We're building our own front end for 300 mm wafer tools and need a wafer transfer robot for it, about 200 a year. It stands on the enclosure floor opposite the middle one of three load ports, 505 mm apart. Wafers in the pods sit 600 mm in front of its turning axis, and the farthest load lock needs a wafer's centre set down 1,300 mm from that axis. Wafer heights run from 850 to 1,500 mm above the floor. Clear depth inside is only 960 mm, and it has to turn round in there with two wafers aboard. It must fetch one wafer while still holding another, because swapping is where we win time.

Wafers are 300 mm across, 0.775 thick, in slots 10 mm apart. Allow 0.3 kg for each. Touch them at the edge only, and don't drop one or let the robot sink if power or air fails. I want 450 mm/s up and down, and half a turn at full reach in 2 s. Clean air flows down through the enclosure, so whatever rubs mustn't shed dust on the wafers. Keep it under 135 kg so our lifting gear can cope.

The floor has four M10 threads on 196 x 546 mm. The controller is a separate cabinet, already settled: 200 V and 72 V motor power on a round 24-way plug, plus a 25-way and a 37-way D-sub. The tool gives air at 0.5 MPa and a suction line, both on 6 mm tube. I'd like parts and build to come in around $20,000, with any tooling paid back by the first year's 200 robots. How you make it and who supplies it is up to you.

The designer's answer:

**Reaching far from a shallow enclosure**

1. **Three links.** With 350 mm from wrist to wafer centre, a reach of 1,300 puts the wrist at 950. Two equal links would be 475 each and, with a 40 mm end radius, fold to 515 mm. Half the clear depth is 480. A short arm on a track would fold smaller, but adds an axis over a metre long and its cable chain. I use links of 350, 350 and 395. J2 stops 10° short of straight, so the wrist reaches 1,092 and the wafer 1,442. The folded arm turns within 395 + 40 = 435.

2. **Straight into the pods.** The first two links are equal, so the third joint can run along the row while link 3 carries the wrist on a straight line. At an outer pod, with the wafer 600 ahead, J1 stands at 17° and J3 at 146°. Their ranges are ±170° and ±180°.

**650 mm of lift under a low arm**

3. **Two lifts, one in front of the other.** From link 1's underside to the upper wafer is 64 + 3 + 67 + 3 + 96 + 10 + 1.5 = 244.5 mm. At the 850 mm level that leaves 605 mm for everything below the arm, and one stage cannot give 650 of stroke from a 605 mm body. A fixed housing 100 deep carries a moving one 135 deep, 6 mm in front. The usable strokes are 348 and 395, together 743.

4. **Screws, belts and brakes.** Each lift has a 20 mm ball screw of 10 mm lead, turned 1:1 by a servo standing beside it. 500 mm/s needs 3,000 rpm.
   - Z1: 2.39 N m x 2π x 0.9 / 0.010 m = 1,350 N, against 650 N for an estimated 66 kg.
   - Z2: 1.27 N m gives some 715 N, against 365 N for an estimated 37 kg.
   - Size 25 rails, 364 apart, take the arm's moment. Urethane bumpers end both strokes. Spring-applied brakes hold the lifts without power while their belts are whole.

**Motors inside thin links**

5. **Joint drives.** J1's 400 W servo stands in the carriage. A similar servo is 100 mm long and cannot stand in a 64 mm link, so J2 and J3 get motors built round frameless 69 mm stators. With encoder these are 40 mm deep, under a ledge 43 above link 1's underside. Hollow strain-wave reducers let the cables through. Torque to reach full speed in 0.6 s, from estimated masses:

| Axis | Needs | Reducer, rated |
|---|---|---|
| J1, 180°/s | 12.8 kg m² x 3.14 / 0.6 = 67 N m | 67 N m |
| J2, 240°/s | 3.6 x 4.19 / 0.6 = 25 N m | 39 N m |
| J3, 240°/s | 1.0 x 4.19 / 0.6 = 7 N m | 25 N m |
| Each wrist, 360°/s | 0.07 x 6.28 / 0.6 = 0.7 N m | 2.7 N m |

   The J2, J3 and wrist figures leave out the rotors. The motors can give more: 1.27 x 100 = 127 N m at J1, and 0.64 x 100 = 64 N m at each elbow. The reducers set the limit.

6. **End stops.** At J1 and J2 a steel block meets a slide, which crushes an acetal buffer. J3 and the wrists turn once round or more, so a floating dog stops them 3° past their range.

**Two wafers, held by their edges**

7. **Spring grip.** Suction pads would touch the underside and let go when suction fails. Here a spring presses a roller on the rim and the wafer against two tip posts, and air only opens the grip. Force on the wafer: 0.25 N/mm x 24.5 mm = 6.1 N, or 20 m/s² on 0.3 kg straight back from the posts. The grip is weakest slantwise, square to the line from a post to the wafer's centre: 6.1 x 90 / 154 = 3.56 N, or 11.9 m/s². The cylinder pulls 21.2 mm² x 0.5 MPa = 10.6 N against 7 N of spring.

8. **Forks for a 10 mm slot.** Fork and tip posts are 3 + 3.5 = 6.5 mm high, and neighbouring wafers leave 9.2. The forks are 7075 plate, and set screws tilt each one level. Both wrist motors stay in link 3 and drive two concentric shafts by belts, which keeps their weight off the hands.

**A stand worth casting**

9. **Stand.** It is 580 x 259 x 520 mm. A solid block that size weighs 211 kg, far too much to mill away at this price, and a die-casting tool would not pay at 200 a year. It is sand-cast in A356 with 1.2° draft, and only sole, pads, bolt flats and holes are machined. Stretched forward, the arm pulls on the rear bolts with about 20 kg x 9.8 x 0.75 / 0.196 = 750 N.

**Making**
- Housings, carriage, shoulder, links and wrist bodies: 6061, milled from plate or block. Pockets have cutter-sized corners, and edge holes are drilled in jigs.
- Covers, boxes and lids: 5052, cut by laser and bent where needed. No tooling.
- Shafts, motor housings, spacers, and the pulleys on the arm reducers' inputs and the wrist shafts: turned. Bearing seats that must run true within one part are cut in one chucking.
- Stop blocks and slides: 42CrMo4, milled, nickel-plated.
- Wafer pads and rollers: static-dissipative acetal, turned or milled.

**Bought**
- Servos, frameless motors, encoders, reducers, ball screws, rails, bearings, belts and the other pulleys.
- Valves, cylinders, miniature guides, fans, sensors, regulator and sockets.
- A 6 mm push-in tee for the suction line, to be packed loose with the robot; it isn't in the model yet.

**Cables and air**
- Each lift's cables and tubes are bonded into a flat band that rolls at 50 mm (Z1) or 41 mm (Z2) radius. Each band is clamped at both ends, and its lines end at plugs, unions, boards, sockets or the regulator, so it can be renewed alone.
- Cables and tubes then pass through the hollow arm joints, and the cables are clipped on both sides.
- Suction draws from link 3 and the fixed housing, and a fan exhausts each housing downward.

**Assembly**
1. Build the fixed lift: rails, beam, screw, servo, joining members, sides and top.
2. Set it on the stand's two dowels, bolt it, and add the connector box.
3. Bolt on the moving lift, clamp the Z1 band, and hang the centre sheet.
4. Fit carriage and shoulder, then the upper side box.
5. Build links 1 and 2 on the bench and stack them.
6. Build link 3 with wrists and hands, and set it on last.
7. Level the stand, then each fork.

**Service**
- Before a lift's belt or servo comes out, a parked M8 screw goes into a thread under that lift's side hatch, and the lift is let down on it.
- Crushed buffers are renewed through a cover under the link.

**Check**

| Target | Verdict |
|---|---|
| Wafer heights 850 to 1,500 | Met by both hands: 825 to 1,557 |
| Reach 1,300 | Met: 1,442 |
| Turn within 960 depth | Met: 870 |
| Pods 505 apart, wafers 600 ahead | Met |
| Hold one wafer, fetch another | Met: two independent hands |
| 0.3 kg, edge contact, 10 mm slots | Edge contact met by sloped pads; the slot leaves 9.2 - 6.5 = 2.7 mm for sag and tolerances, still to be worked out; grip to be tested |
| Wafer kept without power or air | Met at rest: spring grip, 6.1 N without air. A power-fail stop from full speed must stay under 11.9 m/s² in the grip's weakest direction; to be worked out and tested |
| No sinking without power | Missed: the brakes hold only while the lift belts are whole |
| 450 mm/s | Met: 500 |
| Half turn at full reach in 2 s | 1.6 s by estimate; to be tested |
| Under 135 kg | 120 kg estimated; to be weighed |
| No dust on wafers | To be tested |
| Floor bolts, plugs, air, suction | Met, except that the suction line's two fittings still need their tee |
| $20,000, tooling paid back in a year | Not costed; parts, build and the stand's pattern must be priced before release; the cast stand, laser-cut covers and bought servos serve it |

Must change:
- The brakes sit beyond the belts, so a broken belt would drop Z1 with up to 229 J, and its bumpers are meant for an 18 J overrun. Before release, each ball screw needs a spring-applied brake of its own that also closes when the belt breaks with the power on. Both nuts come down close to their screws' bearings: the screw heads under them stop 14 mm above the bearing's support on Z1, and 18 mm on Z2. So room for both brakes must still be found, and both must be shown to catch their lifts with the belts off. The model doesn't have these screw brakes yet; it still has only the ones beyond the belts.

Trade-offs I accept:
- The moving housing's front is open. That gives access, but leaves rails and screw facing the enclosure. Holes for a front sheet are tapped. This stays open until the dust test; if it fails, the sheet must be designed and fitted.
- Acetal on the wafer is cheap and easily cut, but wears sooner than filled PEEK. It is a static-dissipative grade, as plain acetal would hold a charge. If its dust is found on wafers, pads and rollers must change to static-dissipative filled PEEK.
- At full reach J1's 0.6 s ramp takes all of its rated torque. A half turn in 2 s allows a 1 s ramp, which needs 40 N m.

design.py (build123d, millimetres) builds the pieces and their assembly, and ends with product, the parts list, where each made piece names the folder of its shop programs. Its other words: bodies: what moves as one, the first standing still; joins: how the copies of a body hold; joints: a tree, each at 0 in the pose drawn; stops: copies that meet at the end of a range; couples: gears, screws, belts and cables; followers: pushed along until they touch; springs: their two ends; cables: drawn only; order: each copy with the way it comes from, and how far; show: about six seconds of the product at work; stands: false if it is held, hung or bolted down; mounted: what a wall, door or bench holds; pushed: stays until it is moved on; part_of: the larger machine; yearly: how many are made in a year; spec: the ratings, loads, sizes and flows of such a product; drives: what moves each axis; tools: tool points with their payload. Part 1 of 6:

FILE: design.py
"""Wafer transfer robot: a two-stage lift on a cast stand, three folding links, two edge-grip hands."""

import functools
import math
from collections import namedtuple

from build123d import *


# ---------------------------------------------------------------- standards
PITCH = {2: 0.4, 2.5: 0.45, 3: 0.5, 4: 0.7, 5: 0.8, 6: 1.0, 8: 1.25, 10: 1.5, 20: 1.5}  # M20 is a fine thread
TAP_DRILL = {2: 1.6, 2.5: 2.05, 3: 2.5, 4: 3.3, 5: 4.2, 6: 5.0, 8: 6.8, 10: 8.5, 20: 18.5}
CLEARANCE = {2: 2.4, 2.5: 2.9, 3: 3.4, 4: 4.5, 5: 5.5, 6: 6.6, 8: 9.0, 10: 11.0}
COUNTERBORE = {2.5: 5.5, 3: 6.5, 4: 7.8, 5: 9.5, 6: 11.0, 8: 16.0, 10: 24.0}
HEADS = {  # across, high, key
    "ISO4762": {2: (3.8, 2, 1.5), 2.5: (4.5, 2.5, 2), 3: (5.5, 3, 2.5), 4: (7, 4, 3), 5: (8.5, 5, 4), 6: (10, 6, 5), 8: (13, 8, 6)},
    "ISO7380": {3: (5.7, 1.65, 2), 4: (7.6, 2.2, 2.5), 5: (9.5, 2.75, 3), 6: (10.5, 3.3, 4)},
    "ISO10642": {2: (4.48, 1.24, 1.3), 2.5: (5.6, 1.55, 1.5), 3: (6.72, 1.86, 2), 5: (11.2, 3.1, 3)},
    "ISO4017": {10: (16, 6.4, 0)},
    "ISO4026": {3: (3, 0, 1.5)},
}
SCREW_NAMES = {"ISO4762": "Cap screw", "ISO7380": "Button screw", "ISO10642": "Countersunk screw", "ISO4017": "Floor bolt", "ISO4026": "Set screw"}
Bearing = namedtuple("Bearing", "bore outside width")
THRUST_BEARING = Bearing(15, 32, 9)  # 7002, angular contact
TAIL_BEARING = Bearing(12, 21, 5)  # 6801
MOTOR_BEARING = Bearing(12, 24, 6)  # 6901
OUTER_BEARING = Bearing(35, 47, 7)  # 6807
INNER_BEARING = Bearing(17, 23, 4)  # 6703
BELT_PITCH, BELT_BACK, PITCH_LINE = 5, 1.7, 0.57  # HTD 5M and 5MGT
Gap = namedtuple("Gap", "profile wide deep")
HTD_GAP, TIGHT_GAP = Gap("HTD 5M", 3.2, 2.15), Gap("5MGT", 3, 1.95)  # the second leaves the belt's tooth no play
DOWEL_FIT, DOWEL_CORE = 0.02, 0.1  # ISO 2338 pins: their holes are reamed so much under or over, and drilled so much under
DOWEL_SLOT = 1  # how much longer than wide the slot is that takes one of two pins far apart
SHEET, LID, LID_GAP, LEAD_IN, PLAY = 1.5, 2, 0.2, 0.5, 0.05
EDGE_BREAK = 0.25  # of cut edges that a hand meets; it is drawn only on the outer sheets that are too long for the tumbler, and are brushed
BOARD = 1.6

# ---------------------------------------------------------------- axes
Z1_RANGE, Z2_RANGE, GRIP_STROKE = (-277, 75), (-2, 397), 5  # from bumper to bumper; the controller keeps 2 off each
ARM_SWING, ELBOW_SWING, WRIST_SWING = 170, 180, 190
LINK_LENGTH, WRIST_REACH, LINK_GAP, SHOULDER_GAP = 350, 395, 3, 8  # link 1 clears the housing while the bumpers give 6
WAFER_AT, WAFER_D, SLOT_PITCH = 350, 300, 10

# ---------------------------------------------------------------- end stops of J1 and J2, about the underside of the turning link
# 1.5 degrees past the range, a post on the carrying part meets the finger of a slide in the link, which crushes one of two acetal buffers at about 5.6 kN.
# That stops the stretched arm's 63 J in 11 mm, or in 21 with the drive at its peak. A crushed buffer is renewed through the cover.
STOP_FOOT_R, STOP_FOOT_WIDE, STOP_FOOT_TURN, STOP_FOOT_Z = 61, 10, 13, (-11, -1)
STOP_POST_X, STOP_POST_TURN, STOP_FINGER_TURN, STOP_ROOM_R, STOP_ROOM_HIGH = (56, 64), 4.5, 4, 64.7, 13.5  # turns: degrees to either side
SLIDE_X, SLIDE_LONG, SLIDE_TONGUE, SLIDE_PLAY, SLIDE_STROKE = (66, 76), 30, 5, 0.1, 22
BUFFER_D, BUFFER_LONG, BUFFER_RELIEF = 8, 44, 5.2
STOP_COVER, STOP_COVER_X, STOP_COVER_HALF = 3, (52, 78), 64

# ---------------------------------------------------------------- end stops of J3 and the wrists, which turn once round or more
# A dog floats in a slot, and runs in a groove under the turning part. All three stand behind labyrinths, in rooms that the suction draws from.
Stop = namedtuple("Stop", "radius d length sunk floats swing")
STOP_BEYOND, STOP_PLAY, DOG_PLAY = 3, 0.5, 0.1  # degrees past the range, and the width of a groove and of a slot over the dog
ELBOW_STOP, LOWER_STOP, UPPER_STOP = Stop(51.5, 10, 10, 5, 45, ELBOW_SWING), Stop(33, 6, 10, 6.5, 45, WRIST_SWING), Stop(20.5, 6, 10, 5, 45, WRIST_SWING)
ELBOW_RING, ELBOW_RING_HIGH, ELBOW_VENT, ELBOW_VENT_SPOT = (117, 90.2), 9, 5.5, (41, -6)  # a ring's size: outside, bore
WRIST_RING, WRIST_RING_Z, WRIST_RING_RIM, WRIST_VENT, WRIST_VENT_TURN, LABYRINTH_GAP = (76, 57), (62.5, 70.5), (1.5, 3), 4.5, 60, 0.5

# ---------------------------------------------------------------- stand
STAND_Y = -10
FOOT_HALF, FOOT_INNER, FOOT_HIGH, FOOT_TOE, FOOT_HEEL, FOOT_CORNER, TOE_CORNER = 290, 239, 46, 134, -108, 10, 6
UPRIGHT_HALF, UPRIGHT_HIGH, UPRIGHT_EDGE, UPRIGHT_MIDDLE = 255, 520, -25, -44
GUSSET_HIGH, SPINE_HALF, SPINE_BACK, SPINE_KNEE, SPINE_TOP = 262, 14, -125, 375, -54
CAST_FACE, CAST_ROUND, DRAFT = -3, 4, math.tan(math.radians(1.2))
PAD_Y, PAD_ZS = (182, 214), ((118, 276), (358, 512))
STAND_BOLT_Y, STAND_BOLT_Z, STAND_BOLT_SEAT = 198, (137, 257, 377, 497), -27
STAND_WASHER, FLOOR_WASHER, SPRING_WASHER = (15, 8.4, 1.6), (25, 10.5, 4), (16, 10.2, 2.5)  # ISO 7092 M8, DIN 7349 M10, DIN 7980 M10
FIXTURE_SINK = (12, 6)  # in one bolt hole of each pad, for the heads of the screws that hold the casting while its pads are milled
FLOOR_BOLT_X, FLOOR_BOLT_Y, FLOOR_BOLT_SEAT = (-85, 111), 273, 42
FLOOR_BOLT_IN = 11.5  # how far the floor bolts go into the enclosure's floor; their tips are at z = 0
JACK_THREAD, JACK_LONG, JACK_KEY, JACK_KEY_HOLE = 20, 25, 12, 14  # a hollow levelling screw round each floor bolt
FLAT_IN, FLAT_BACK, FLAT_CUTTER = 12.5, 13, 16  # the floor bolts' flats, from the bolt
EYE_BOLT_SPOT = (-18, 150)

# ---------------------------------------------------------------- both lift housings
HALF, SIDE, PLATE, RECESS, RECESS_RIM = 217, 10, 12, 7, 25
INNER, SIDE_Y = HALF - SIDE, HALF - SIDE / 2
RAIL_Y, RAIL_WIDE, RAIL_HIGH, RAIL_PITCH, RAIL_HOLES, RAIL_SEAT = 182, 23, 20, 60, 9, 11  # size 25 profile rail
BLOCK_WIDE, BLOCK_HIGH, BLOCK_SKIRT, RAIL_SHOULDER = 48, 36, 5.5, 3
Bumper = namedtuple("Bumper", "d thread")
BUMPER, LARGE_BUMPER, BUMPER_HIGH = Bumper(20, 6), Bumper(30, 8), 20
FAN_SIDE, FAN_HIGH, FAN_GUARD, FAN_HOLES, FAN_SPOT = 50, 15, 1.6, 40, (38, -100)
SCREW_D, SCREW_LEAD, SCREW_END, NUT_D, NUT_FLANGE, NUT_CIRCLE, NUT_FLOAT = 20, 10, 12, 36, 10, 47, 0.4  # nut to DIN 69051
DECK, DECK_HOLE, DRIVE_CENTRES, TENSION = 8, 27, 90, 3
SUPPORT_HALF, SUPPORT_HIGH, SUPPORT_GAP, BRACKET_HIGH = (23, 31), 24, 0.1, 30
LIFT_TEETH, LIFT_BELT, LIFT_PULLEY, SHAFT_STEP = 30, 15, 18, 10
END_WASHER, SMALL_WASHER = (26, 5.3, 1.5), (14, 4.3, 1)
Servo = namedtuple("Servo", "side length pilot circle thread shaft seat")
Z1_SERVO = Servo(80, 148, 70, 90, 6, 19, LIFT_PULLEY)
Z2_SERVO = Servo(60, 135, 50, 70, 5, 14, LIFT_PULLEY)

# ---------------------------------------------------------------- fixed housing, about the stand's origin
FIX_DEPTH, FIX_LOW, FIX_FLOOR, FIX_TOP = 100, 12, 28, 546
FIX_ROOF, FIX_FRONT, FIX_RECESS_HALF, RETURN_FROM = FIX_TOP - PLATE, FIX_DEPTH - SHEET, 156, 83
FIX_RAIL_LOW, FIX_RAIL_LENGTH, FIX_RAIL_END = 28.5, 502, 12.5
STRIP_Y, CENTRE_Y, CENTRE_FLANGE = 161, (-130, 144), 20  # the slits lie between the strips and the centre sheet
Z1_SCREW, Z1_BELT_ROOM, Z1_NUT_Z = (46, 108, 64), ((8.5, 87), (-23.5, 139)), 395
Z1_DECK, SERVO_PLATE, SERVO_PLATE_Y, SERVO_PLATE_HOLES = ((5.5, 86), (-37, 144)), 9, (-37, 72), (69, 95)
Z1_POCKETS = (((8.5, 83.5), (-23.5, 58.5)), ((17, 75), (40, 100)), ((8.5, 87), (82, 139)))  # the last one breaks out at the front
JOIN_Z, JOIN_HALF, JOIN_FOOT, NECK_Y = 381, 67, 8, (146, 159)
SHORT_BLOCK, SHORT_BLOCK_Z, SHORT_BLOCK_HOLES = 67, 34, 35
CROSS_X = (87, 97)
CROSS_Z = (FIX_FLOOR + BUMPER_HIGH - Z1_RANGE[0], FIX_ROOF - BUMPER_HIGH - Z1_RANGE[1])
SHELF_TO, SHELF_THICK, SHELF_ROUND, SHELF_HALF = 94, 12, 6.5, JOIN_Z - CROSS_Z[0]  # of the joining members, for the lower bumpers
CABLE_GATE_Y, CABLE_GATE_Z, CABLE_GATE_HALF, GATE_PITCH, GROMMET_LIP = (-143, -131), 431, 20, 6, 1.2
SMALL_HATCH, SMALL_HATCH_SPOT, SMALL_HATCH_SCREWS = (67, 70), (60, 301), 47
Z1_LOCK_SPOT = (76, 326)  # under the small hatch
SERVICE_X, SERVICE_Z = (2, 82), (34, 329)
FIX_CABLE_SLOT, SUCTION_SPOT = ((27, 74), (521, 539)), (76, 475)
ROOF_CHANNEL, ROOF_CHANNEL_TO, ROOF_CHANNEL_RAMP = 4, -136, 8  # the cables' way over the left rail: its depth, its end, and the run in which they rise into it

# ---------------------------------------------------------------- moving housing and carriage, about the housing's lower back edge
BODY_X, BODY_Z, BODY_DEPTH, BODY_FLOOR, BODY_TOP = 106, 287, 135, 20, 560
BODY_ROOF, BODY_RECESS_HALF, OVERHANG_Y = BODY_TOP - PLATE, 144.5, -338
BAR_HALF, BAR_FRONT, BAR_NOTCH, BAR_NOTCH_Z = 18, 49, 39, ((126, 170), (458, 506))
BODY_RAIL_LOW, BODY_RAIL_LENGTH, BODY_RAIL_END = 18, 528, 26
LONG_BLOCK, LONG_BLOCK_Z, EAR_HOLES, OILER = 107, 81.5, ((-16, 0, 16), (-48.5, 35.5)), 14
LONG_BLOCK_HOLES, BLOCK_PLATE, BLOCK_LIP, BLOCK_LIP_FROM = (35, 50), 12, (5, 4), 50  # the holes of a size 25 long block to ISO 12090-1; the lip: high, wide
BLOCK_POCKET_Y, FLOOR_POCKET, ROOF_POCKET = (157, INNER), ((44, 121), 5), ((48, 91), 4.5)  # room for blocks and ears while the bumpers give
Z2_SCREW, Z2_BELT_ROOM, Z2_NUT_Z = (38, 14, 38), ((8, 127), (-17, 137)), 98
Z2_POCKETS, Z2_TOE_POCKET = (((8, 68), (-17, 137)), ((40, 127), (27, 91))), ((86, 131), (125, 170))
Z2_SERVO_PLATE, Z2_PLATE_PLAN = 6, ((6, 69), (84, 69, 6), (84, 153, 3), (21, 153), (6, 133))
Z2_PLATE_HOLES = ((26, 147), (54, 147), (77, 102), (77, 130))
Z2_DECK_Y = (-21, 156)
BELT_HATCH, BELT_HATCH_SPOT, BELT_HATCH_SCREWS = (64, 30), (59, 18), 52
LARGE_HATCH, LARGE_HATCH_SPOT, LARGE_HATCH_SCREWS = (88, 98), (63, 250), 65
Z2_LOCK_SPOT, LOCK_PARK_SPOTS = (91, 286), ((100, -10), (100, 10))  # under the large hatch, and on the deck behind the carriage's toes
FRONT_HOLE_Z, FRONT_HOLE_Y = (27, 199, 371, 543), 151
CARRIAGE_FRONT, CARRIAGE_BACK, CARRIAGE_THICK, CARRIAGE_FLAT, CARRIAGE_FLANK = 126, 116, 18, 136, 17
CARRIAGE_Z = (BODY_FLOOR + BUMPER_HIGH - Z2_RANGE[0], BODY_TOP - 1)
CARRIAGE_HALF, CARRIAGE_WALL, CARRIAGE_GAP = CARRIAGE_FLAT + CARRIAGE_FLANK, 10, 2
EAR_X, EAR_Y = (CARRIAGE_FRONT - CARRIAGE_FLANK - CARRIAGE_THICK, CARRIAGE_FRONT - CARRIAGE_FLANK), (160, 206)
BLOCK_PLATE_X, BLOCK_Y = (BAR_FRONT + BLOCK_HIGH, BAR_FRONT + BLOCK_HIGH + BLOCK_PLATE), (RAIL_Y - BLOCK_WIDE / 2, RAIL_Y + BLOCK_WIDE / 2)
EAR_Z = (LONG_BLOCK_Z - LONG_BLOCK / 2, BODY_ROOF - BUMPER_HIGH - Z2_RANGE[1])
TOE_NOTCH_Y, TOE_NOTCH_HIGH = (-40, 129), 57
PORT_Z, PORT_COVER, PORT_HOLE, PORT_CIRCLE = 211, 110, 90, 100
RIB_X, RIB_Y, RIB_Z, RIB_PITCH = (54, CARRIAGE_BACK), (54, 64), (90, CARRIAGE_Z[1] - LID), 45
COLUMN_BACK_LOW, BELT_WINDOW = 165, ((-50, 50), (476, 553))
Z2_BRACKET_POST = ((96, CARRIAGE_BACK), (-37, 45), 162)
DOG_Y, DOG_Z, DOG_HIGH = (-204, -178), (54, 78), 10  # so high that the ear and its screws pass outside the sensor's range
SENSOR_SPOT, SENSOR_SIZE, LEAD_X, LEAD_CLIP_Y = (127, 62), (12, 12, 28), 131.5, (-155, -56)
TRUNKING_WIDE, TRUNKING_Y, TRUNKING_Z = 40, (BAR_HALF - RAIL_Y, -146), (400, 515)
J1_X, J1_CENTRES, J1_TENSION, MOTOR_WEB = 180, 95, 2, 6
SHOULDER_NOSE, SHOULDER_HALF, SHOULDER_LOW, SHOULDER_RIM, SHOULDER_WALL = 70, 65, -90, 4, 8
SHOULDER_EAR, SHOULDER_EAR_TOP, EAR_CORNER, SHOULDER_BOLT_Y, SHOULDER_BOLT_Z = (81, 10), -1, 4, 73, (-25, -67)

# ---------------------------------------------------------------- side boxes
Case = namedtuple("Case", "x y z post_x post_z")
LOW_BOX = Case((0, FIX_DEPTH), (-402, -HALF), (330, FIX_TOP), (7.5, 92.5), (359, 517))
HIGH_BOX = Case((5, 131), (OVERHANG_Y, -HALF), (351, 540), (12.5, 123.5), (360.5, 530.5))
POST, BOX_BASE, POST_SCREW_IN = 12, 4, 12
HANGER_D, HANGER_SPOT = 30, (67, -305)
DUCT_X, DUCT_DEEP, DUCT_SPOTS = (5, 130), 21.5, ((33, 281), (102, 281), (67.5, 81))
DSUB_25, DSUB_37 = ((21, 459), 47.04, 38.4), ((43, 459), 63.5, 54.8)  # place, screw spacing, shell: IEC 60807-3
DSUB_MARGIN, JACK_POST = 1.5, 4.3  # the cut-out for mounting from the rear, which lets the plug's shell through
POWER_SPOT, POWER_D, POWER_HOLES = (35.5, 360.5), 40, 36
KNOB_SPOT, GAUGE_SPOT, GAUGE_SIDE, REGULATOR_NECK = (70.5, 471), (70.5, 504), 28, 22
FITTING_SPOTS, FITTING_THREAD = [(76, z) for z in (413, 390, 367)], 12
EARTH_SPOT, GROUND_BAR_SPOTS = (74, 346), ((19.5, 394), (51.5, 394))
EARTH_BAR, EARTH_BAR_WIDE, EARTH_LEG_X, BAR_LUG_SPOTS, BOX_EARTH_SPOT = 6, 9, 62.5, ((35.5, 394), (62.5, 376)), (76, 341)
JUNCTION_BOARD, JUNCTION_HOLES, JUNCTION_SPOT = (70, 84), (60, 74), (50, 415)
RELAY_BOARD, RELAY_HOLES, STANDOFF = (52, 82), (42, 72), 6
RELAY_SOCKETS = {"power in": (-17, -14), "signal in": (-17, 17), "power out": (17, -14), "signal out": (17, 17), "motor": (0, -18), "encoder": (0, 4), "aux": (0, 20)}
JUNCTION_SOCKETS = {"panel encoder": (-18, -20), "panel signal": (14, -20), "signal out": (17, 22), "servo": (-8, 22), "fan": (-24, 22)}
PLUG_HIGH = 10

# ---------------------------------------------------------------- the lifts' rolling loops, and the earth leads
TRUNK_D, AIR_D, LEAD_D, HAND_LINE_D, BAND_PITCH = 5, 4, 3, 2, 5.2
LOOP_CLAMP, LOOP_CHANNEL, LOOP_CLAMP_HOLES = (60, 12, 9), (45, TRUNK_D - 0.2), 53
ROOF_CLAMP_SPOT, HOLDER_CLAMP_SPOT, BRACKET_CLAMP_SPOT, RIB_CLAMP_SPOT = (52, -70), (55, 394), (75, 310), (85, 211)
LOOP_Y, GATE_Y = -37, sum(CABLE_GATE_Y) / 2  # the legs of the outer lift's loop
HOLDER_FROM, HOLDER_THICK, HOLDER_Z, HOLDER_FOOT = 25, 6, (360, 404), (12, 31, 22)
COUPLER_LONG, COUPLER_THICK, ARM_PLUG_WIDE, SERVO_PLUG_WIDE, UNION_D = 25, 11, 20, 10, 8  # in-line plugs and tube unions at the loops' ends
LOOP_BRACKET_Y, LOOP_BRACKET_TO, LOOP_BRACKET_WIDE = (-139.5, -98), 106, 35
LUG_RING, LUG_BARREL = (8, 4.3, 0.8), (4, (7, 13))
EARTH_STUDS = ((62, -50), (108, 116), (85, 440))  # on the fixed beam, the moving beam and the right rib

# ---------------------------------------------------------------- cable clips, on both sides of each arm joint
CLIP_BORE, CLIP_WALL, CLIP_WIDE, CLIP_REACH, LOW_CLIP, HIGH_CLIP = 5, 1, 8, 8, 12, 30
CLIP_RISE = CLIP_BORE / 2 + CLIP_WALL
RIB_LANE, HUB_CLIP_AT, HUB_LANES, LEDGE_LANE, WEB_LANE = (98, 498), 54, {"signal": -17, "power": 14}, (248, 48), (210, 38)

# ---------------------------------------------------------------- arm joints, about the top of the deck that carries each
Reducer = namedtuple("Reducer", "pilot flange circle thread body output output_circle output_thread wave hollow")
SIZE_25 = Reducer(84, 110, 102, 4, 92, 86, 77, 8.5, 60, 29)
SIZE_20 = Reducer(68, 90, 82, 3, 75, 70, 62, 6, 48, 21)
REDUCER_FLANGE, REDUCER_BODY, REDUCER_HIGH, CASE_HOLES, OUTPUT_HOLES = 12, 24, 33, 12, 16
INPUT_D, INPUT_END, INPUT_CIRCLE = 41, -9, 35
ARM_TEETH, PINION_TEETH, ARM_BELT, ARM_PULLEY, PULLEY_LOW, ELBOW_BELT = 32, 16, 9, 11, -20, 380
TUBE_D, TUBE_BORE, TUBE_FLANGE = 20, 17, (48, 2)
J1_SERVO = Servo(60, 100, 50, 70, 5, 14, ARM_PULLEY)
LEDGE, CHANNEL_HALF, BOARD_RELIEF = 21, 30, (28, 4)  # the relief under the relay board's solder joints: wide, deep
STATOR, STATOR_Z, ROTOR, ROTOR_Z = (69, 42), (-25, -13), (41, 30), (-26, -12)  # frameless motor 69 x 12
END_TURNS, LEAD_NOTCH, CAP_SPIGOT = (65, 48, 3), 6, 1  # the winding's ends: outside, inside, and how far they stand out
MOTOR_D, MOTOR_FLANGE, MOTOR_LONG, MOTOR_CAP, MOTOR_LIP, MOTOR_FLOAT = 80, (104, 4), 30, 6, 1.5, 0.2
MOTOR_SHAFT, MOTOR_FLAT, MOTOR_CIRCLE, ENCODER_CIRCLE, MAGNET = 10, 4, 74.5, 36, (6, 2.5)

# ---------------------------------------------------------------- links, about the joint that carries each
Link = namedtuple("Link", "plan high room_from")  # plan: (place, radius) of the arcs that its sides touch
LINK_1 = Link(((10, 80), (281, 80), (LINK_LENGTH, 72)), 64, 81)
LINK_2 = Link(((0, 70), (LINK_LENGTH, 70)), 67, 81)
LINK_3 = Link(((0, 70), (231, 70), (WRIST_REACH, 40)), 69, 63)
LINK_WALL, LINK_RIM, LINK_SCREW_IN, LINK_CORNER, HUB_FLOOR, HUB_ROOM_TO = 9, 1.5, 5.5, 10, 38, 100
HATCH_HALF, HATCH_WALL, HATCH_SCREW_IN = 74, 14, 10.5  # link 1's hatch has an open seam along both sides
LID_LEDGE, LID_SPLIT, CHIN = 1.5, 246, (4, 30)  # the chin: how far back, and degrees from upright
LINK_BOARD_AT, WRIST_BOARD_AT = 136, 110
CAP_PLAN, CAP_HIGH, CAP_WALL, CAP_PORT, CAP_LID = ((0, 56), (240, 56)), 14, 8, 70, 90
WEB_LOW, WRIST_CENTRES, WRIST_TEETH, WRIST_BELT, WRIST_PULLEY = 32, (147.5, 210), 36, 9, 11
WRIST_PULLEY_Z, WRIST_BOSS_LOW, WRIST_LIP, RETAINER = (20.5, 9), 36, 2, (61, 44, 2.5)
DRIVE_HUB, DRIVE_PILOT, DRIVE_CIRCLE = 26, 10, 18
OUTER_SHAFT_Z, OUTER_FLANGE, OUTER_CIRCLE, OUTER_LIP = (30, 75), (56, 5), 49, 1
INNER_HEAD, INNER_CIRCLE, INNER_BORE, INNER_SHOULDER, INNER_HUB = 24, 17, 10, 19.5, 20.8
WRIST_NUT, KEY, KEY_Z, KEY_SUNK, CABLE_EYE, CABLE_NOTCH = (26, 4), 3, (15.5, 27.5), 2.2, 9, 6  # key to DIN 6885
STOP_PLATE_R, STOP_PLATE_FROM, STOP_PLATE_Z = 29.5, 7, (LID, 8)
VALVE_SIZE, VALVE_SPOTS, VALVE_PORT, THROTTLE = (34, 10, 15), ((110, 26), (110, -26)), (22, -10), (6, 14)
TEE_D, TEE_ARM, TEE_STANDS = 8, 13, 6

# ---------------------------------------------------------------- hands, about the wrist axis at the top of the fork
FORK_Z, FORK = 96, 3  # the lower fork's top over link 3's underside, and its thickness
HAND_HALF, HAND_FRONT, HAND_WALL, BLOCK_FRONT, BLOCK_SHOULDER = 44, 197, 6.5, 74, 24
LOWER_NOSE, LOWER_Z, UPPER_NOSE, UPPER_Z = 40, (-25, -7), 33, (9, 20)
HAND_ROOM_Z, LOWER_FLOOR, UPPER_CEILING = (-1.5, 4.5), -16, 14
FORK_ROOT, FORK_KNEE, FORK_CROTCH, TIP_Y, TIP_R = (165, 36), (388, 104), (316, 24), 90, 8
FORK_NOTCH, FORK_HOLES, FORK_HOLE = (204, 11), ((330, 54), (445, 87)), 3.2
WAFER_REST, WAFER_THICK, PAD_POST, PAD_HIGH, PAD_LAND, UNDERCUT = 1.5, 0.775, 8, 3.5, 0.2, 15  # posts and roller lean over the rim by so many degrees
REAR_PAD, REAR_PAD_SPOT, REAR_PAD_SLOPE, PAD_SUNK = 10, (200.5, 28), 5, 0.15
TIP_X = WAFER_AT + math.sqrt((WAFER_D / 2 + PAD_POST / 2) ** 2 - TIP_Y**2)
CYLINDER_X, CYLINDER_SIZE, CYLINDER_POCKET, PISTON_D, ROD_D, ROD_THREAD = 122, (26, 16, 8), ((94, 162), 18), 6, 3, 5
ROOM_Z = sum(HAND_ROOM_Z) / 2
ROD_ZS = (HAND_ROOM_Z[1] - CYLINDER_SIZE[2] / 2, HAND_ROOM_Z[0] + CYLINDER_SIZE[2] / 2)  # each cylinder stands flush with its hand's lid
Spring = namedtuple("Spring", "wire outer coils free fitted")
GRIP_SPRING = Spring(0.5, 5, 24, 50, 27)  # 0.25 N/mm: 6.1 N on the wafer, and 7 N with the grip open
PUSHER_X, PUSHER_WIDE, PUSHER_PLAY, PUSHER_BOSS = CYLINDER_X + GRIP_SPRING.fitted, 10, 0.3, (9, 6)
PUSHER_BAR_TO, PUSHER_NOSE, ROLLER_X, ROLLER_Z, ROLLER_BORE = 190, (171, 201), 197.5, (0.35, 3.1), 3
GRIPPED = WAFER_AT - WAFER_D / 2 - PAD_POST / 2 - ROLLER_X  # where a wafer stops the pusher; with none it runs on to 0
GUIDE_RAIL, GUIDE_RAIL_X, GUIDE_PITCH, GUIDE_BLOCK, GUIDE_HOLES = (5, 3.6), (132, 162), 15, (16, 12, 6), 8  # a size 5 miniature ball guide
GUIDE_SPOT, GUIDE_POCKET, WING = (152.5, 17), ((129, 163.5), (8, 25)), (7, 24.5, 2.8)  # the pusher's wing: long, out to, thick
GUIDE_ZS = (HAND_ROOM_Z[1] - PUSHER_PLAY - WING[2] - GUIDE_BLOCK[2], HAND_ROOM_Z[0] + PUSHER_PLAY + WING[2] + GUIDE_BLOCK[2])  # the rails' feet
FLAG, FIBRE_HEAD, FIBRE_SPOT, FIBRE_HOLES = (1.5, 3.5), (12, 9, 6), (151.5, -15.5), 6
SPIRAL_R, SPIRAL_EIGHTHS, SPIRAL_CLIP_SPOT = (13.3, 32), 42, (40, -31)
WINDOW, WINDOW_X, WINDOW_Z, WINDOW_SCREWS = (77, 7), 103, (0, 3), 70
AMPLIFIER_SIZE, AMPLIFIER_Y, AMPLIFIER_HOLES = (54, 9, 6), -32, 40
CLAMP_SIZE, CLAMP_SPOT, CLAMP_HOLES = (30, 31, 4), (182, 21), 16
FORK_PIN_Y, LEVELLING_BASE = 30, 23  # four set screws tilt each fork, two before and two behind its pins


# ================================================================ sketches and features
WAYS = {"+x": Vector(1, 0, 0), "-x": Vector(-1, 0, 0), "+y": Vector(0, 1, 0), "-y": Vector(0, -1, 0), "+z": Vector(0, 0, 1), "-z": Vector(0, 0, -1)}
CUT, KEEP = Mode.SUBTRACT, Mode.INTERSECT


def about(middle, size):
    return middle - size / 2, middle + size / 2


def grown(span, by):
    return span[0] - by, span[1] + by


def sided(side, span):
    return tuple(sorted(side * v for v in span))


def middle(span):
    return (span[0] + span[1]) / 2


def both(*values):
    return [side * v for v in values for side in (-1, 1)]


def grid(firsts, seconds):
    return [(a, b) for a in firsts for b in seconds]


def ring(circle, count, start=0.0, at=(0, 0)):
    turns = [math.radians(start + 360 * k / count) for k in range(count)]
    return [(at[0] + circle / 2 * math.cos(t), at[1] + circle / 2 * math.sin(t)) for t in turns]


def point(way, level, spot):
    """The point at that level along way's axis; spot gives the other two of x, y, z."""
    values = list(spot)
    values.insert("xyz".index(way[-1]), level)
    return Vector(*values)


def facing(way, level, spot):
    return Location(Plane(point(way, level, spot), z_dir=WAYS[way]))


def rect(a, b, radius=0.0):
    with BuildSketch() as face:
        with Locations((middle(a), middle(b))):
            RectangleRounded(a[1] - a[0], b[1] - b[0], radius) if radius else Rectangle(a[1] - a[0], b[1] - b[0])
    return face.sketch


def discs(d, spots=((0, 0),)):
    with BuildSketch() as face:
        with Locations(*spots):
            Circle(d / 2)
    return face.sketch


def slots(width, run, spots=((0, 0),), turn=0):
    with BuildSketch() as face:
        with Locations(*spots):
            SlotCenterToCenter(run, width, rotation=turn)
    return face.sketch


def hexagon(flats):
    with BuildSketch() as face:
        RegularPolygon(flats / 2, 6, major_radius=False)
    return face.sketch


def outline(*corners):
    """A polygon; a third number rounds that corner."""
    if sum(a[0] * b[1] - a[1] * b[0] for a, b in zip(corners, corners[1:] + corners[:1])) < 0:
        corners = corners[::-1]
    with BuildSketch() as face:
        Polygon(*[c[:2] for c in corners], align=None)
        for x, y, radius in [c for c in corners if len(c) > 2]:
            fillet(face.vertices().sort_by_distance((x, y, 0))[0], radius)
    return face.sketch


def symmetric(*corners):
    """The outline through these corners and their mirror images in the first axis."""
    return outline(*corners, *[(c[0], -c[1], *c[2:]) for c in corners[::-1] if c[1]])


def on_circle(radius, *turns, at=(0, 0)):
    return [ring(2 * radius, 1, turn, at)[0] for turn in turns]


def annulus(outside, bore, at=(0, 0)):
    with BuildSketch() as face:
        add(discs(outside, [at]))
        add(discs(bore, [at]), mode=CUT)
    return face.sketch


def arc_slot(width, radius, half, toward=0, at=(0, 0)):
    with BuildSketch() as face:
        with BuildLine(mode=Mode.PRIVATE):
            arc = CenterArc(at, radius, toward - half, 2 * half)
        SlotArc(arc, width)
    return face.sketch


def stop_track(stop, travel, toward, play, at=(0, 0)):
    """The groove in which a dog travels so many degrees either side of that direction."""
    return arc_slot(stop.d + play, stop.radius, travel - math.degrees(play / 2 / stop.radius), toward, at)


def clipped(size, corner, at=(0, 0)):
    with BuildSketch() as face:
        add(rect(about(at[0], size[0]), about(at[1], size[1])))
        chamfer(face.vertices(), corner)
    return face.sketch


def tangents(plan, inset=0.0):
    """The straight sides that touch each two neighbouring arcs of a plan."""
    for (u0, r0), (u1, r1) in zip(plan, plan[1:]):
        lean = math.asin((r0 - r1) / (u1 - u0))
        yield [(u + (r - inset) * math.sin(lean), (r - inset) * math.cos(lean)) for u, r in ((u0, r0), (u1, r1))]


def racetrack(plan, inset=0.0, span=None, corner=0.0):
    """The outline round a row of arcs, drawn in by inset, and cut off square at the ends of span."""
    sides = list(tangents(plan, inset))
    with BuildSketch() as face:
        with BuildLine():
            for side in (1, -1):
                for k, (a, b) in enumerate(sides):
                    Line((a[0], side * a[1]), (b[0], side * b[1]))
                    if k + 1 < len(sides):
                        c = sides[k + 1][0]
                        RadiusArc((b[0], side * b[1]), (c[0], side * c[1]), side * (plan[k + 1][1] - inset))
            for (u, r), (x, y), way in ((plan[0], sides[0][0], -1), (plan[-1], sides[-1][1], 1)):
                ThreePointArc((x, y), (u + way * (r - inset), 0), (x, -y))
        make_face()
        if span:
            add(rect(span, (-200, 200)), mode=KEEP)
            if corner:
                fillet([v for v in face.vertices() if min(abs(v.X - u) for u in span) < 1e-6], corner)
    return face.sketch


def along_edge(plan, inset, places):
    """Spots on both sides of a plan, inset from its edge."""
    def half(u):
        arcs = [math.sqrt((r - inset) ** 2 - (u - c) ** 2) for c, r in plan if abs(u - c) <= r - inset]
        lines = [a[1] + (b[1] - a[1]) * (u - a[0]) / (b[0] - a[0]) for a, b in tangents(plan, inset) if a[0] <= u <= b[0]]
        return max(arcs + lines)
    return [(u, v) for u in places for v in both(half(u))]


def prism(sketch, axis, span, mode=Mode.ADD):
    """Extrudes a sketch, drawn on the other two axes, over span along axis."""
    plane = {"x": Plane.YZ.offset(span[0]), "y": Plane.XZ.offset(-span[0]), "z": Plane.XY.offset(span[0])}[axis]
    extrude(plane * sketch, span[1] - span[0], dir=WAYS["+" + axis], mode=mode)


def block(x, y, z, mode=Mode.ADD):
    prism(rect(x, y), "z", z, mode)


def stepped(start, outside, inside=(), lead=0.4):
    """Half section of a turned piece from z = start: (diameter, up to z) outside and inside, with its outer corners chamfered."""
    def side(steps):
        lows = [start] + [z for _, z in steps]
        return [(d / 2, z) for (d, high), low in zip(steps, lows) for z in (low, high)]
    corners = side(outside) + side(inside or [(0, outside[-1][1])])[::-1]
    section = []
    for a, b, c in zip(corners[-1:] + corners, corners, corners[1:] + corners[:1]):
        before, after = math.dist(a, b), math.dist(b, c)
        convex = (b[0] - a[0]) * (c[1] - b[1]) - (b[1] - a[1]) * (c[0] - b[0]) > 0
        if lead and convex and b[0] and min(before, after) >= 3 * lead:
            section += [tuple(v + (w - v) * lead / run for v, w in zip(b, other)) for other, run in ((a, before), (c, after))]
        else:
            section.append(b)
    return section


def turned(section, mode=Mode.ADD):
    revolve(Plane.XZ * outline(*section), Axis.Z, mode=mode)


def cut_round(section, places):
    """Cuts a hole of that half section at each place."""
    with BuildPart() as cutter:
        turned(section)
    with Locations(*places):
        add(cutter.part, mode=CUT)


def seat(d, way, level, depth, spot=(0, 0)):
    """A bored seat with its lead-in."""
    cut_round([(0, 0), (d / 2 + LEAD_IN, 0), (d / 2, -LEAD_IN), (d / 2, -depth), (0, -depth)], [facing(way, level, spot)])


def tapped(d, places, depth, through=False):
    """Tapped holes; under a blind thread the tap drill goes on for two pitches and ends in its point."""
    core, floor = TAP_DRILL[d] / 2, -depth - 2 * PITCH[d]
    end = [(0, -depth)] if through else [(core, -depth), (core, floor), (0, floor - core * math.tan(math.radians(20)))]
    cut_round([(0, 0), (d / 2, 0), (d / 2, -depth), *end], places)


def stop_travel(stop):
    return stop.swing + STOP_BEYOND - stop.floats


def stop_groove(stop, toward, level, gap):
    """Under the turning part, whose underside is at that level and so far over the face that carries the dog."""
    prism(stop_track(stop, stop_travel(stop), toward, STOP_PLAY), "z", (level, level + stop.length - stop.sunk - gap + LID_GAP), CUT)


def dog_slot(stop, toward, at):
    prism(stop_track(stop, stop.floats, toward, DOG_PLAY, at[:2]), "z", (at[2] - stop.sunk, at[2]), CUT)


class Threads(namedtuple("Threads", "d way level depth spots")):
    """The tapped holes of a bought part."""

    def cut(self):
        prism(discs(self.d, self.spots), self.way[1], sorted((self.level, self.floor)), CUT)

    @property
    def floor(self):
        return self.level - self.depth * (1 if self.way[0] == "+" else -1)

    @property
    def listed(self):
        return [{"male": False, "d": self.d, "pitch": PITCH[self.d], "from": point(self.way, self.level, s), "to": point(self.way, self.floor, s)} for s in self.spots]


class Screws:
    """A pattern of like screws, the one source of their holes, their copies and their step in the order.

    way: the side that the heads face; level: where they bear; on: (body, frame) for each time that the pattern is used."""

    every = []

    def __init__(self, size, way, level, spots, *on):
        self.size, self.way, self.level, self.spots, self.on = size, way, level, list(spots), on
        self.standard, self.d, self.length = screw_sizes(size)
        self.name = f"{SCREW_NAMES[self.standard]} {size.split()[1]}"
        first = 1 + sum(len(s.spots) * len(s.on) for s in Screws.every if s.size == size)
        self.names = [[f"{self.name}-{first + k * len(self.spots) + n}" for n in range(len(self.spots))] for k in range(len(on))]
        Screws.every.append(self)

    def places(self, frame=Location()):
        return [frame * facing(self.way, self.level, spot) for spot in self.spots]

    def clear(self, sunk=0.0, frame=Location()):
        """Clearance holes in the piece under the heads, with the heads so far sunk."""
        r = CLEARANCE[self.d] / 2
        if self.standard == "ISO10642":
            rim = HEADS[self.standard][self.d][0] / 2
            head = [(0, sunk), (rim + sunk, sunk), (r, r - rim)]
        else:
            head = [(0, sunk), (COUNTERBORE[self.d] / 2, sunk), (COUNTERBORE[self.d] / 2, 0), (r, 0)] if sunk else [(0, 0), (r, 0)]
        cut_round([*head, (r, -self.length), (0, -self.length)], self.places(frame))

    def tap(self, through=0.0, frame=Location()):
        """Tapped holes in the piece that they screw into: blind, or open so far past the tips."""
        tapped(self.d, self.places(frame), self.length + (through or 2 * PITCH[self.d]), bool(through))

    def step(self, use=0, travel=0):
        return {"put": self.names[use], "from": turned_way(self.on[use][1], self.way), "travel": travel or self.length + 2}


class Dowels:
    """A pattern of like dowel pins, pressed so far into one piece and a slip fit in the next.

    way: the side on which they stand out; level: the face between the two; on: (body, frame, the copy that holds them) for each use."""

    every = []

    def __init__(self, size, sunk, way, level, spots, *on):
        self.size, self.sunk, self.way, self.level, self.spots, self.on = size, sunk, way, level, list(spots), on
        self.d, self.length = map(int, size.split("x"))
        self.name = f"Dowel {size}"
        first = 1 + sum(len(s.spots) * len(s.on) for s in Dowels.every if s.size == size)
        self.names = [[f"{self.name}-{first + k * len(self.spots) + n}" for n in range(len(self.spots))] for k in range(len(on))]
        Dowels.every.append(self)

    def places(self, frame=Location()):
        return [frame * facing(self.way, self.level, spot) for spot in self.spots]

    def ream(self, fit, depth, through, places):
        r, core, floor = (self.d + fit) / 2, (self.d - DOWEL_CORE) / 2, -depth - 1
        end = [(r, -through), (0, -through)] if through else [(r, -depth - 0.3), (core, -depth - 0.3), (core, floor), (0, floor - core * math.tan(math.radians(20)))]
        cut_round([(0, 0), (r, 0), *end], places)

    def press(self, through=0.0, frame=Location()):
        """Their holes in the piece that holds them: blind, or through a wall so thick."""
        self.ream(-DOWEL_FIT, self.sunk, through, self.places(frame))

    def slip(self, through=0.0, frame=Location()):
        self.ream(DOWEL_FIT, self.length - self.sunk, through, [place * Rot(180, 0, 0) for place in self.places(frame)])

    def slip_and_slot(self, through=0.0, frame=Location()):
        """For two pins far apart: a reamed hole for the second, and for the first a slot that points at it and takes up the error in their distance."""
        (slotted, located), depth = self.places(frame), self.length - self.sunk
        self.ream(DOWEL_FIT, depth, through, [located * Rot(180, 0, 0)])
        mouth = Plane(slotted.position, x_dir=located.position - slotted.position, z_dir=slotted.z_axis.direction)
        extrude(mouth * slots(self.d + DOWEL_FIT, DOWEL_SLOT), through or depth + LEAD_IN, dir=mouth.z_dir, mode=CUT)

    def step(self, use=0, side=1):
        """side -1: they are driven in from behind, through both pieces."""
        return {"put": self.names[use], "from": [side * v for v in turned_way(self.on[use][1], self.way)], "travel": self.length + 2}


def turned_way(frame, way):
    return [round(v) for v in (Location((0, 0, 0), frame.orientation) * Pos(WAYS[way])).position]


def dowels(size):
    return [place * Pos(0, 0, -s.sunk) * make_pin(s.d, s.length) for s in Dowels.every if s.size == size for _, frame, _ in s.on for place in s.places(frame)]


def screw_sizes(size):
    standard, thread = size.split()
    d, length = thread[1:].split("x")
    return standard, float(d) if "." in d else int(d), float(length)


def screws(size):
    return [place * make_screw(size) for s in Screws.every if s.size == size for _, frame in s.on for place in s.places(frame)]


def tip_radius(teeth):
    return teeth * BELT_PITCH / (2 * math.pi) - PITCH_LINE


def belt_centres(length, small, large):
    free = length - (small + large) * BELT_PITCH / 2
    return (free + math.sqrt(free**2 - 2 * ((large - small) * BELT_PITCH / math.pi) ** 2)) / 4


def grooves(teeth, gap=HTD_GAP):
    """The tooth gaps of a pulley."""
    with BuildSketch() as face:
        with PolarLocations(tip_radius(teeth) - gap.deep + gap.wide / 2 + 1, teeth):
            SlotCenterToCenter(2, gap.wide)
    return face.sketch


def keyed(d, play=0.0):
    """A shaft end with its DIN 6885 key, or the bore for it."""
    wide = 3 if d <= 10 else 4 if d <= 12 else 5 if d <= 17 else 6
    with BuildSketch() as face:
        Circle((d + play) / 2)
        add(rect((0, d / 2 + 0.4 * wide + play), about(0, wide + play)))
    return face.sketch


# ================================================================ where each assembly stands
BASE, FROM_BASE = Pos(0, 0, FLOOR_BOLT_IN), Pos(0, 0, -FLOOR_BOLT_IN)
BODY = BASE * Pos(BODY_X, 0, BODY_Z)
Z1_DRIVE, Z2_DRIVE = BASE * Pos(Z1_SCREW) * Rot(0, 0, 180), BODY * Pos(Z2_SCREW)
Z1_NUT, Z2_NUT = BASE * Pos(*Z1_SCREW[:2], Z1_NUT_Z), BODY * Pos(*Z2_SCREW[:2], Z2_NUT_Z)
HANGING = Rot(180, 0, 0)
Z1_MOTOR, Z2_MOTOR = [drive * Pos(0, DRIVE_CENTRES, 0) * HANGING for drive in (Z1_DRIVE, Z2_DRIVE)]
J1_MOTOR_AT = (J1_X - J1_CENTRES, 0, BODY_TOP + PULLEY_LOW - SHAFT_STEP)
J1_MOTOR = BODY * Pos(J1_MOTOR_AT)
J1 = BODY * Pos(J1_X, 0, BODY_TOP)
ARM_1 = J1 * Pos(0, 0, SHOULDER_GAP) * Rot(0, 0, 180)
J2 = ARM_1 * Pos(LINK_LENGTH, 0, LINK_1.high)
ARM_2 = J2 * Pos(0, 0, LINK_GAP) * Rot(0, 0, 180)
J3 = ARM_2 * Pos(LINK_LENGTH, 0, LINK_2.high)
ARM_3 = J3 * Pos(0, 0, LINK_GAP) * Rot(0, 0, 180)
WRIST = ARM_3 * Pos(WRIST_REACH, 0, 0)
WRIST_AHEAD = WRIST * Rot(0, 0, 180)
HANDS = [WRIST_AHEAD * Pos(0, 0, FORK_Z + k * SLOT_PITCH) for k in (0, 1)]
ELBOW_CENTRES = belt_centres(ELBOW_BELT, PINION_TEETH, ARM_TEETH)
FLAT_MOTOR_AT = Pos(-ELBOW_CENTRES, 0, -LEDGE)
FLAT_MOTORS = [J2 * FLAT_MOTOR_AT, J3 * FLAT_MOTOR_AT]
WRIST_DRIVES = [WRIST * Pos(-centres, 0, HUB_FLOOR) for centres in WRIST_CENTRES]
LOW_BOX_WALL, HIGH_BOX_WALL = LOW_BOX.y[1] - BOX_BASE, HIGH_BOX.y[1] - BOX_BASE
PANEL_OUT, PANEL_IN = LOW_BOX.y[0], LOW_BOX.y[0] + LID
JUNCTION_AT = BASE * Pos(JUNCTION_SPOT[0], LOW_BOX_WALL - STANDOFF, JUNCTION_SPOT[1]) * Rot(90, 0, 0)
HIGH_BOARD_AT = Pos(84, HIGH_BOX_WALL - STANDOFF, 430) * Rot(90, 0, 0) * Rot(0, 0, 90)
CARRIAGE_BOARD_AT = Pos(CARRIAGE_BACK - STANDOFF, 0, 330) * Rot(0, -90, 0)

LINK_BOARD_ATS = [Pos(LINK_BOARD_AT, 0, link.high - LEDGE) * HANGING for link in (LINK_1, LINK_2)]
WRIST_BOARD = Pos(WRIST_BOARD_AT, 0, HUB_FLOOR + STANDOFF)
RELAYS = [("housing", BODY * HIGH_BOARD_AT), ("carriage", BODY * CARRIAGE_BOARD_AT), ("link 1", ARM_1 * LINK_BOARD_ATS[0]), ("link 2", ARM_2 * LINK_BOARD_ATS[1]), ("link 3", ARM_3 * WRIST_BOARD)]
ON_BASE, ON_HOUSING, ON_CARRIAGE = ("base", BASE), ("housing", BODY), ("carriage", BODY)
ON_1, ON_2, ON_3 = ("link 1", ARM_1), ("link 2", ARM_2), ("link 3", ARM_3)
ON_LOWER, ON_UPPER = ("lower hand", HANDS[0]), ("upper hand", HANDS[1])
ROOF_CLAMP = Pos(*ROOF_CLAMP_SPOT, FIX_ROOF) * HANGING
BRACKET_FACE, HOLDER_FACE = LOOP_BRACKET_Y[0] + BOX_BASE, GATE_Y - TRUNK_D / 2
HOLDER_CLAMP, BRACKET_CLAMP, RIB_CLAMP = [Pos(x, y, z) * Rot(-90, 0, 0) for (x, z), y in ((HOLDER_CLAMP_SPOT, HOLDER_FACE), (BRACKET_CLAMP_SPOT, BRACKET_FACE), (RIB_CLAMP_SPOT, -RIB_Y[0]))]
STOP_BLOCKS = [("carriage", J1 * Pos(0, 0, SHOULDER_GAP)), ("link 1", J2 * Pos(0, 0, LINK_GAP))]
GUIDES = [Pos(*GUIDE_SPOT, GUIDE_ZS[0]), Pos(*GUIDE_SPOT, GUIDE_ZS[1]) * HANGING]
EARTH_FEET = [Pos(*EARTH_STUDS[0], FIX_FLOOR) * Rot(0, 0, 180), Pos(*EARTH_STUDS[1], Z2_SCREW[2]) * Rot(0, 0, 180), Pos(point("y", RIB_Y[0], EARTH_STUDS[2])) * Rot(90, 0, 0) * Rot(0, 0, -90)]
BOX_EARTH_FOOT = Pos(point("y", LOW_BOX_WALL, BOX_EARTH_SPOT)) * Rot(90, 0, 0) * Rot(0, 0, 180)
BAR_LUG_FEET = [Pos(point("y", PANEL_IN + EARTH_BAR, spot)) * Rot(-90, 0, 0) * Rot(0, 0, turn) for spot, turn in zip(BAR_LUG_SPOTS, (-90, 90))]
LEAD_CLIP_FEET = [Pos(LEAD_X - CLIP_REACH, y, BODY_FLOOR) * Rot(0, 0, -90) for y in LEAD_CLIP_Y]
TEE_SPOT = (LINK_3.room_from + TEE_STANDS, 0, WEB_LOW - 10)


# ================================================================ screws: stainless A4-80, each set with thread-locker
def rail_holes(low, end):
    return [low + end + k * RAIL_PITCH for k in range(RAIL_HOLES)]


def servo_holes(servo, at=(0, 0)):
    return ring(servo.circle, 4, 45, at)


def board_holes(holes):
    return grid(about(0, holes[0]), about(0, holes[1]))


def belt_lid_spots(room):
    return grid(grown(room[0], -12), grown(room[1], 6))


def upright_pair(spot, apart):
    return [(spot[0], z) for z in about(spot[1], apart)]


def box_screws(case, on, front_rows):
    """Posts to base, base to housing, front and back sheets to posts, and end sheet to posts."""
    posts = grid(case.post_x, case.post_z)
    rows = (case.y[1] - POST_SCREW_IN - 4, case.y[0] + POST_SCREW_IN + 4)
    return (Screws("ISO10642 M3x10", "+y", case.y[1], posts, on),
            Screws("ISO4762 M4x12", "-y", case.y[1] - BOX_BASE, grid((case.x[0] + 45, case.x[0] + 65), grown(case.z, -32)), on),
            Screws("ISO7380 M4x8", "+x", case.x[1], grid(rows[:front_rows], case.post_z), on),
            Screws("ISO7380 M4x8", "-x", case.x[0], grid(rows, case.post_z), on),
            Screws("ISO7380 M4x8", "-y", case.y[0], posts, on))


def lid_spots(link, places, end=None):
    tips = {None: [], "near": [(link.plan[0][0] - link.plan[0][1] + LINK_SCREW_IN, 0)], "far": [(sum(link.plan[-1]) - LINK_SCREW_IN, 0)]}
    return along_edge(link.plan, LINK_SCREW_IN, places) + tips[end]


def hand_lid_spots(nose):
    return [(HAND_WALL / 2 - nose, 0), *grid((34, 152, 190), both(HAND_HALF - HAND_WALL / 2))]


FLOOR_BOLTS = Screws("ISO4017 M10x60", "+z", FLOOR_BOLT_SEAT + FLOOR_WASHER[2] + SPRING_WASHER[2], grid(FLOOR_BOLT_X, about(STAND_Y, 2 * FLOOR_BOLT_Y)), ON_BASE)
STAND_SCREWS = Screws("ISO4762 M8x40", "-x", STAND_BOLT_SEAT - STAND_WASHER[2], grid(both(STAND_BOLT_Y), STAND_BOLT_Z), ON_BASE)
FIXTURE_SPOTS = grid(both(STAND_BOLT_Y), STAND_BOLT_Z[::2])

FIX_RAIL_SCREWS = Screws("ISO4762 M6x20", "+x", PLATE + RAIL_SEAT, grid(both(RAIL_Y), rail_holes(FIX_RAIL_LOW, FIX_RAIL_END)), ON_BASE)
FIX_BEAM_SCREWS = Screws("ISO4762 M5x20", "-z", FIX_LOW + 6, grid([PLATE / 2], both(165, 200)), ON_BASE)
FIX_BACK_SCREWS = Screws("ISO4762 M4x16", "-x", 4.5, grid(both(SIDE_Y), (88, 206, 330, 460)), ON_BASE)
FIX_FOOT_SCREWS = Screws("ISO4762 M4x20", "-z", FIX_LOW + 4.5, grid((32, 66), both(SIDE_Y)), ON_BASE)
FIX_HEAD_SCREWS = Screws("ISO4762 M4x16", "+z", FIX_TOP - 4.5, grid((20, 78), both(SIDE_Y)), ON_BASE)
FIX_ROOF_SCREWS = Screws("ISO4762 M5x16", "+z", FIX_TOP - 5.5, grid([PLATE / 2], both(55, 165)), ON_BASE)
BLANKING_SCREWS = Screws("ISO7380 M6x10", "+z", FIX_TOP, grid((17, 58), both(130)), ON_BASE)  # they close the threads for the lifting gear
CENTRE_FOOT_SCREWS, STRIP_FOOT_SCREWS = [Screws("ISO7380 M4x8", "+x", FIX_DEPTH, grid(ys, [FIX_LOW + 9]), ON_BASE) for ys in ([middle(CENTRE_Y) + y for y in (0, *both(123))], both(176))]
CENTRE_TOP_SCREWS = Screws("ISO7380 M4x8", "+z", FIX_TOP + SHEET, [(FIX_DEPTH - CENTRE_FLANGE + 7, y) for y, _ in CENTRE_FOOT_SCREWS.spots], ON_BASE)
STRIP_SIDE_SCREWS = [Screws("ISO7380 M4x8", way, y, grid([90.5], (266, 527)), ON_BASE) for way, y in (("-y", -HALF), ("+y", HALF))]
SMALL_HATCH_FIX = Screws("ISO7380 M4x8", "+y", HALF + SHEET, upright_pair(SMALL_HATCH_SPOT, SMALL_HATCH_SCREWS), ON_BASE)
SERVICE_SCREWS = Screws("ISO7380 M4x8", "-y", -HALF - SHEET, grid((23, 63), (68, 174, 280)), ON_BASE)
Z1_SERVO_SPOT, Z2_SERVO_SPOT = (Z1_SCREW[0], Z1_SCREW[1] - DRIVE_CENTRES), (Z2_SCREW[0], Z2_SCREW[1] + DRIVE_CENTRES)
Z1_SERVO_SCREWS = Screws("ISO7380 M6x16", "-z", Z1_SCREW[2] - SERVO_PLATE, servo_holes(Z1_SERVO, Z1_SERVO_SPOT), ON_BASE)
SERVO_PLATE_SCREWS = Screws("ISO4762 M5x16", "+z", Z1_SCREW[2], grid(*map(about, Z1_SERVO_SPOT, SERVO_PLATE_HOLES)), ON_BASE)
Z1_LID_SCREWS = Screws("ISO7380 M3x8", "-z", FIX_LOW, belt_lid_spots(Z1_BELT_ROOM), ON_BASE)
FAN_SCREWS = Screws("ISO4762 M3x25", "+z", FAN_HIGH + FAN_GUARD, board_holes((FAN_HOLES, FAN_HOLES)), ("base", BASE * Pos(*FAN_SPOT, FIX_FLOOR)), ("housing", BODY * Pos(*FAN_SPOT, BODY_FLOOR)))
SUPPORT_SCREWS = Screws("ISO10642 M5x20", "-z", -DECK, grid(both(15), both(24)), ("base", Z1_DRIVE), ("housing", Z2_DRIVE))
NUT_SCREWS = Screws("ISO4762 M6x20", "-z", -NUT_FLANGE, [spot for turn in (45, 90, 135) for spot in ring(NUT_CIRCLE, 2, turn)], ("housing", Z1_NUT), ("carriage", Z2_NUT))
LIFT_END_SCREWS = Screws("ISO7380 M5x12", "+z", SHAFT_STEP + LIFT_PULLEY + END_WASHER[2], [(0, 0)],
                         ("z1 screw", Z1_DRIVE * HANGING), ("z1 rotor", Z1_MOTOR), ("z2 screw", Z2_DRIVE * HANGING), ("z2 rotor", Z2_MOTOR))

JOINS_AT = [BASE * Pos(0, 0, JOIN_Z) * HANGING, BASE * Pos(0, 0, JOIN_Z)]
ON_JOINS = [("housing", place) for place in JOINS_AT]
JOIN_BLOCK_SCREWS = Screws("ISO4762 M6x16", "+x", PLATE + BLOCK_HIGH + JOIN_FOOT, grid(about(RAIL_Y, SHORT_BLOCK_HOLES), both(SHORT_BLOCK_Z)), *ON_JOINS)
JOIN_CROSS_SCREWS = Screws("ISO4762 M5x25", "+y", NECK_Y[1], grid([middle(CROSS_X)], both(8, 25)), *ON_JOINS)
NECK_SCREWS = Screws("ISO4762 M6x20", "+x", BODY_X + 5.5, grid([middle(NECK_Y)], both(16, 44)), *ON_JOINS)
Z1_BRACKET_SCREWS = Screws("ISO4762 M5x16", "+x", CROSS_X[1] - Z1_SCREW[0] - 5.5, grid(both(21), about(BRACKET_HIGH / 2, 16)), ("housing", Z1_NUT))

BAR_SCREWS = Screws("ISO4762 M6x20", "-x", 6.5, grid([0], (44, 204, 364, 524)), *[("housing", BODY * Pos(0, y, 0)) for y in both(RAIL_Y)])
BODY_RAIL_SCREWS = Screws("ISO4762 M6x20", "+x", BAR_FRONT + RAIL_SEAT, grid([0], rail_holes(BODY_RAIL_LOW, BODY_RAIL_END)), *BAR_SCREWS.on)
BODY_BEAM_SCREWS = Screws("ISO4762 M5x25", "-z", 6, grid([PLATE / 2], both(165, 200)), ON_HOUSING)
BODY_BACK_SCREWS = Screws("ISO4762 M4x16", "-x", 4.5, grid(both(SIDE_Y), (65, 220, 375, 525)), ON_HOUSING)
BODY_FOOT_SCREWS = Screws("ISO4762 M4x25", "-z", 4.5, grid((45, 105), both(SIDE_Y)), ON_HOUSING)
BODY_HEAD_SCREWS = Screws("ISO4762 M4x16", "+z", BODY_TOP - 4.5, grid((35, 105), both(SIDE_Y)), ON_HOUSING)
BODY_ROOF_SCREWS = Screws("ISO4762 M5x16", "+z", BODY_TOP - 5.5, grid([PLATE / 2], both(55, 165)), ON_HOUSING)
LARGE_HATCH_FIX = Screws("ISO7380 M4x8", "+y", HALF + SHEET, upright_pair(LARGE_HATCH_SPOT, LARGE_HATCH_SCREWS), ON_HOUSING)
BELT_HATCH_FIX = Screws("ISO10642 M2.5x6", "+x", BODY_DEPTH, grid(about(BELT_HATCH_SPOT[0], BELT_HATCH_SCREWS), [BELT_HATCH_SPOT[1]]), ON_HOUSING)
Z2_SERVO_SCREWS = Screws("ISO7380 M5x14", "-z", Z2_SCREW[2] - Z2_SERVO_PLATE, servo_holes(Z2_SERVO, Z2_SERVO_SPOT), ON_HOUSING)
Z2_PLATE_SCREWS = Screws("ISO4762 M5x16", "+z", Z2_SCREW[2], Z2_PLATE_HOLES, ON_HOUSING)
Z2_LID_SCREWS = Screws("ISO7380 M3x8", "-z", 0, belt_lid_spots(Z2_BELT_ROOM), ON_HOUSING)
# Service locks: before a lift's belt is slackened or its servo comes out, one of these two screws goes into the thread under that lift's hatch, and the lift is let down
# on it: Z1 with a joining member's shelf at +5, Z2 with a block plate at +262. Without its belt, Z1 would fall with up to 229 J and Z2 with 146.
LOCK_SCREWS = Screws("ISO4762 M8x20", "+z", Z2_SCREW[2], LOCK_PARK_SPOTS, ON_HOUSING)
SENSOR_SCREWS = Screws("ISO4762 M3x20", "+y", SENSOR_SIZE[1] - INNER, upright_pair(SENSOR_SPOT, 18), ON_HOUSING)
DUCT_SCREWS = Screws("ISO7380 M4x8", "-y", -HALF - DUCT_DEEP, DUCT_SPOTS, ON_HOUSING)
HANGER_SCREW = Screws("ISO4762 M4x16", "-z", HIGH_BOX.z[1] - SHEET, [HANGER_SPOT], ON_HOUSING)
LOW_POSTS, LOW_BASE, LOW_FRONT, LOW_BACK, LOW_END = box_screws(LOW_BOX, ON_BASE, 2)
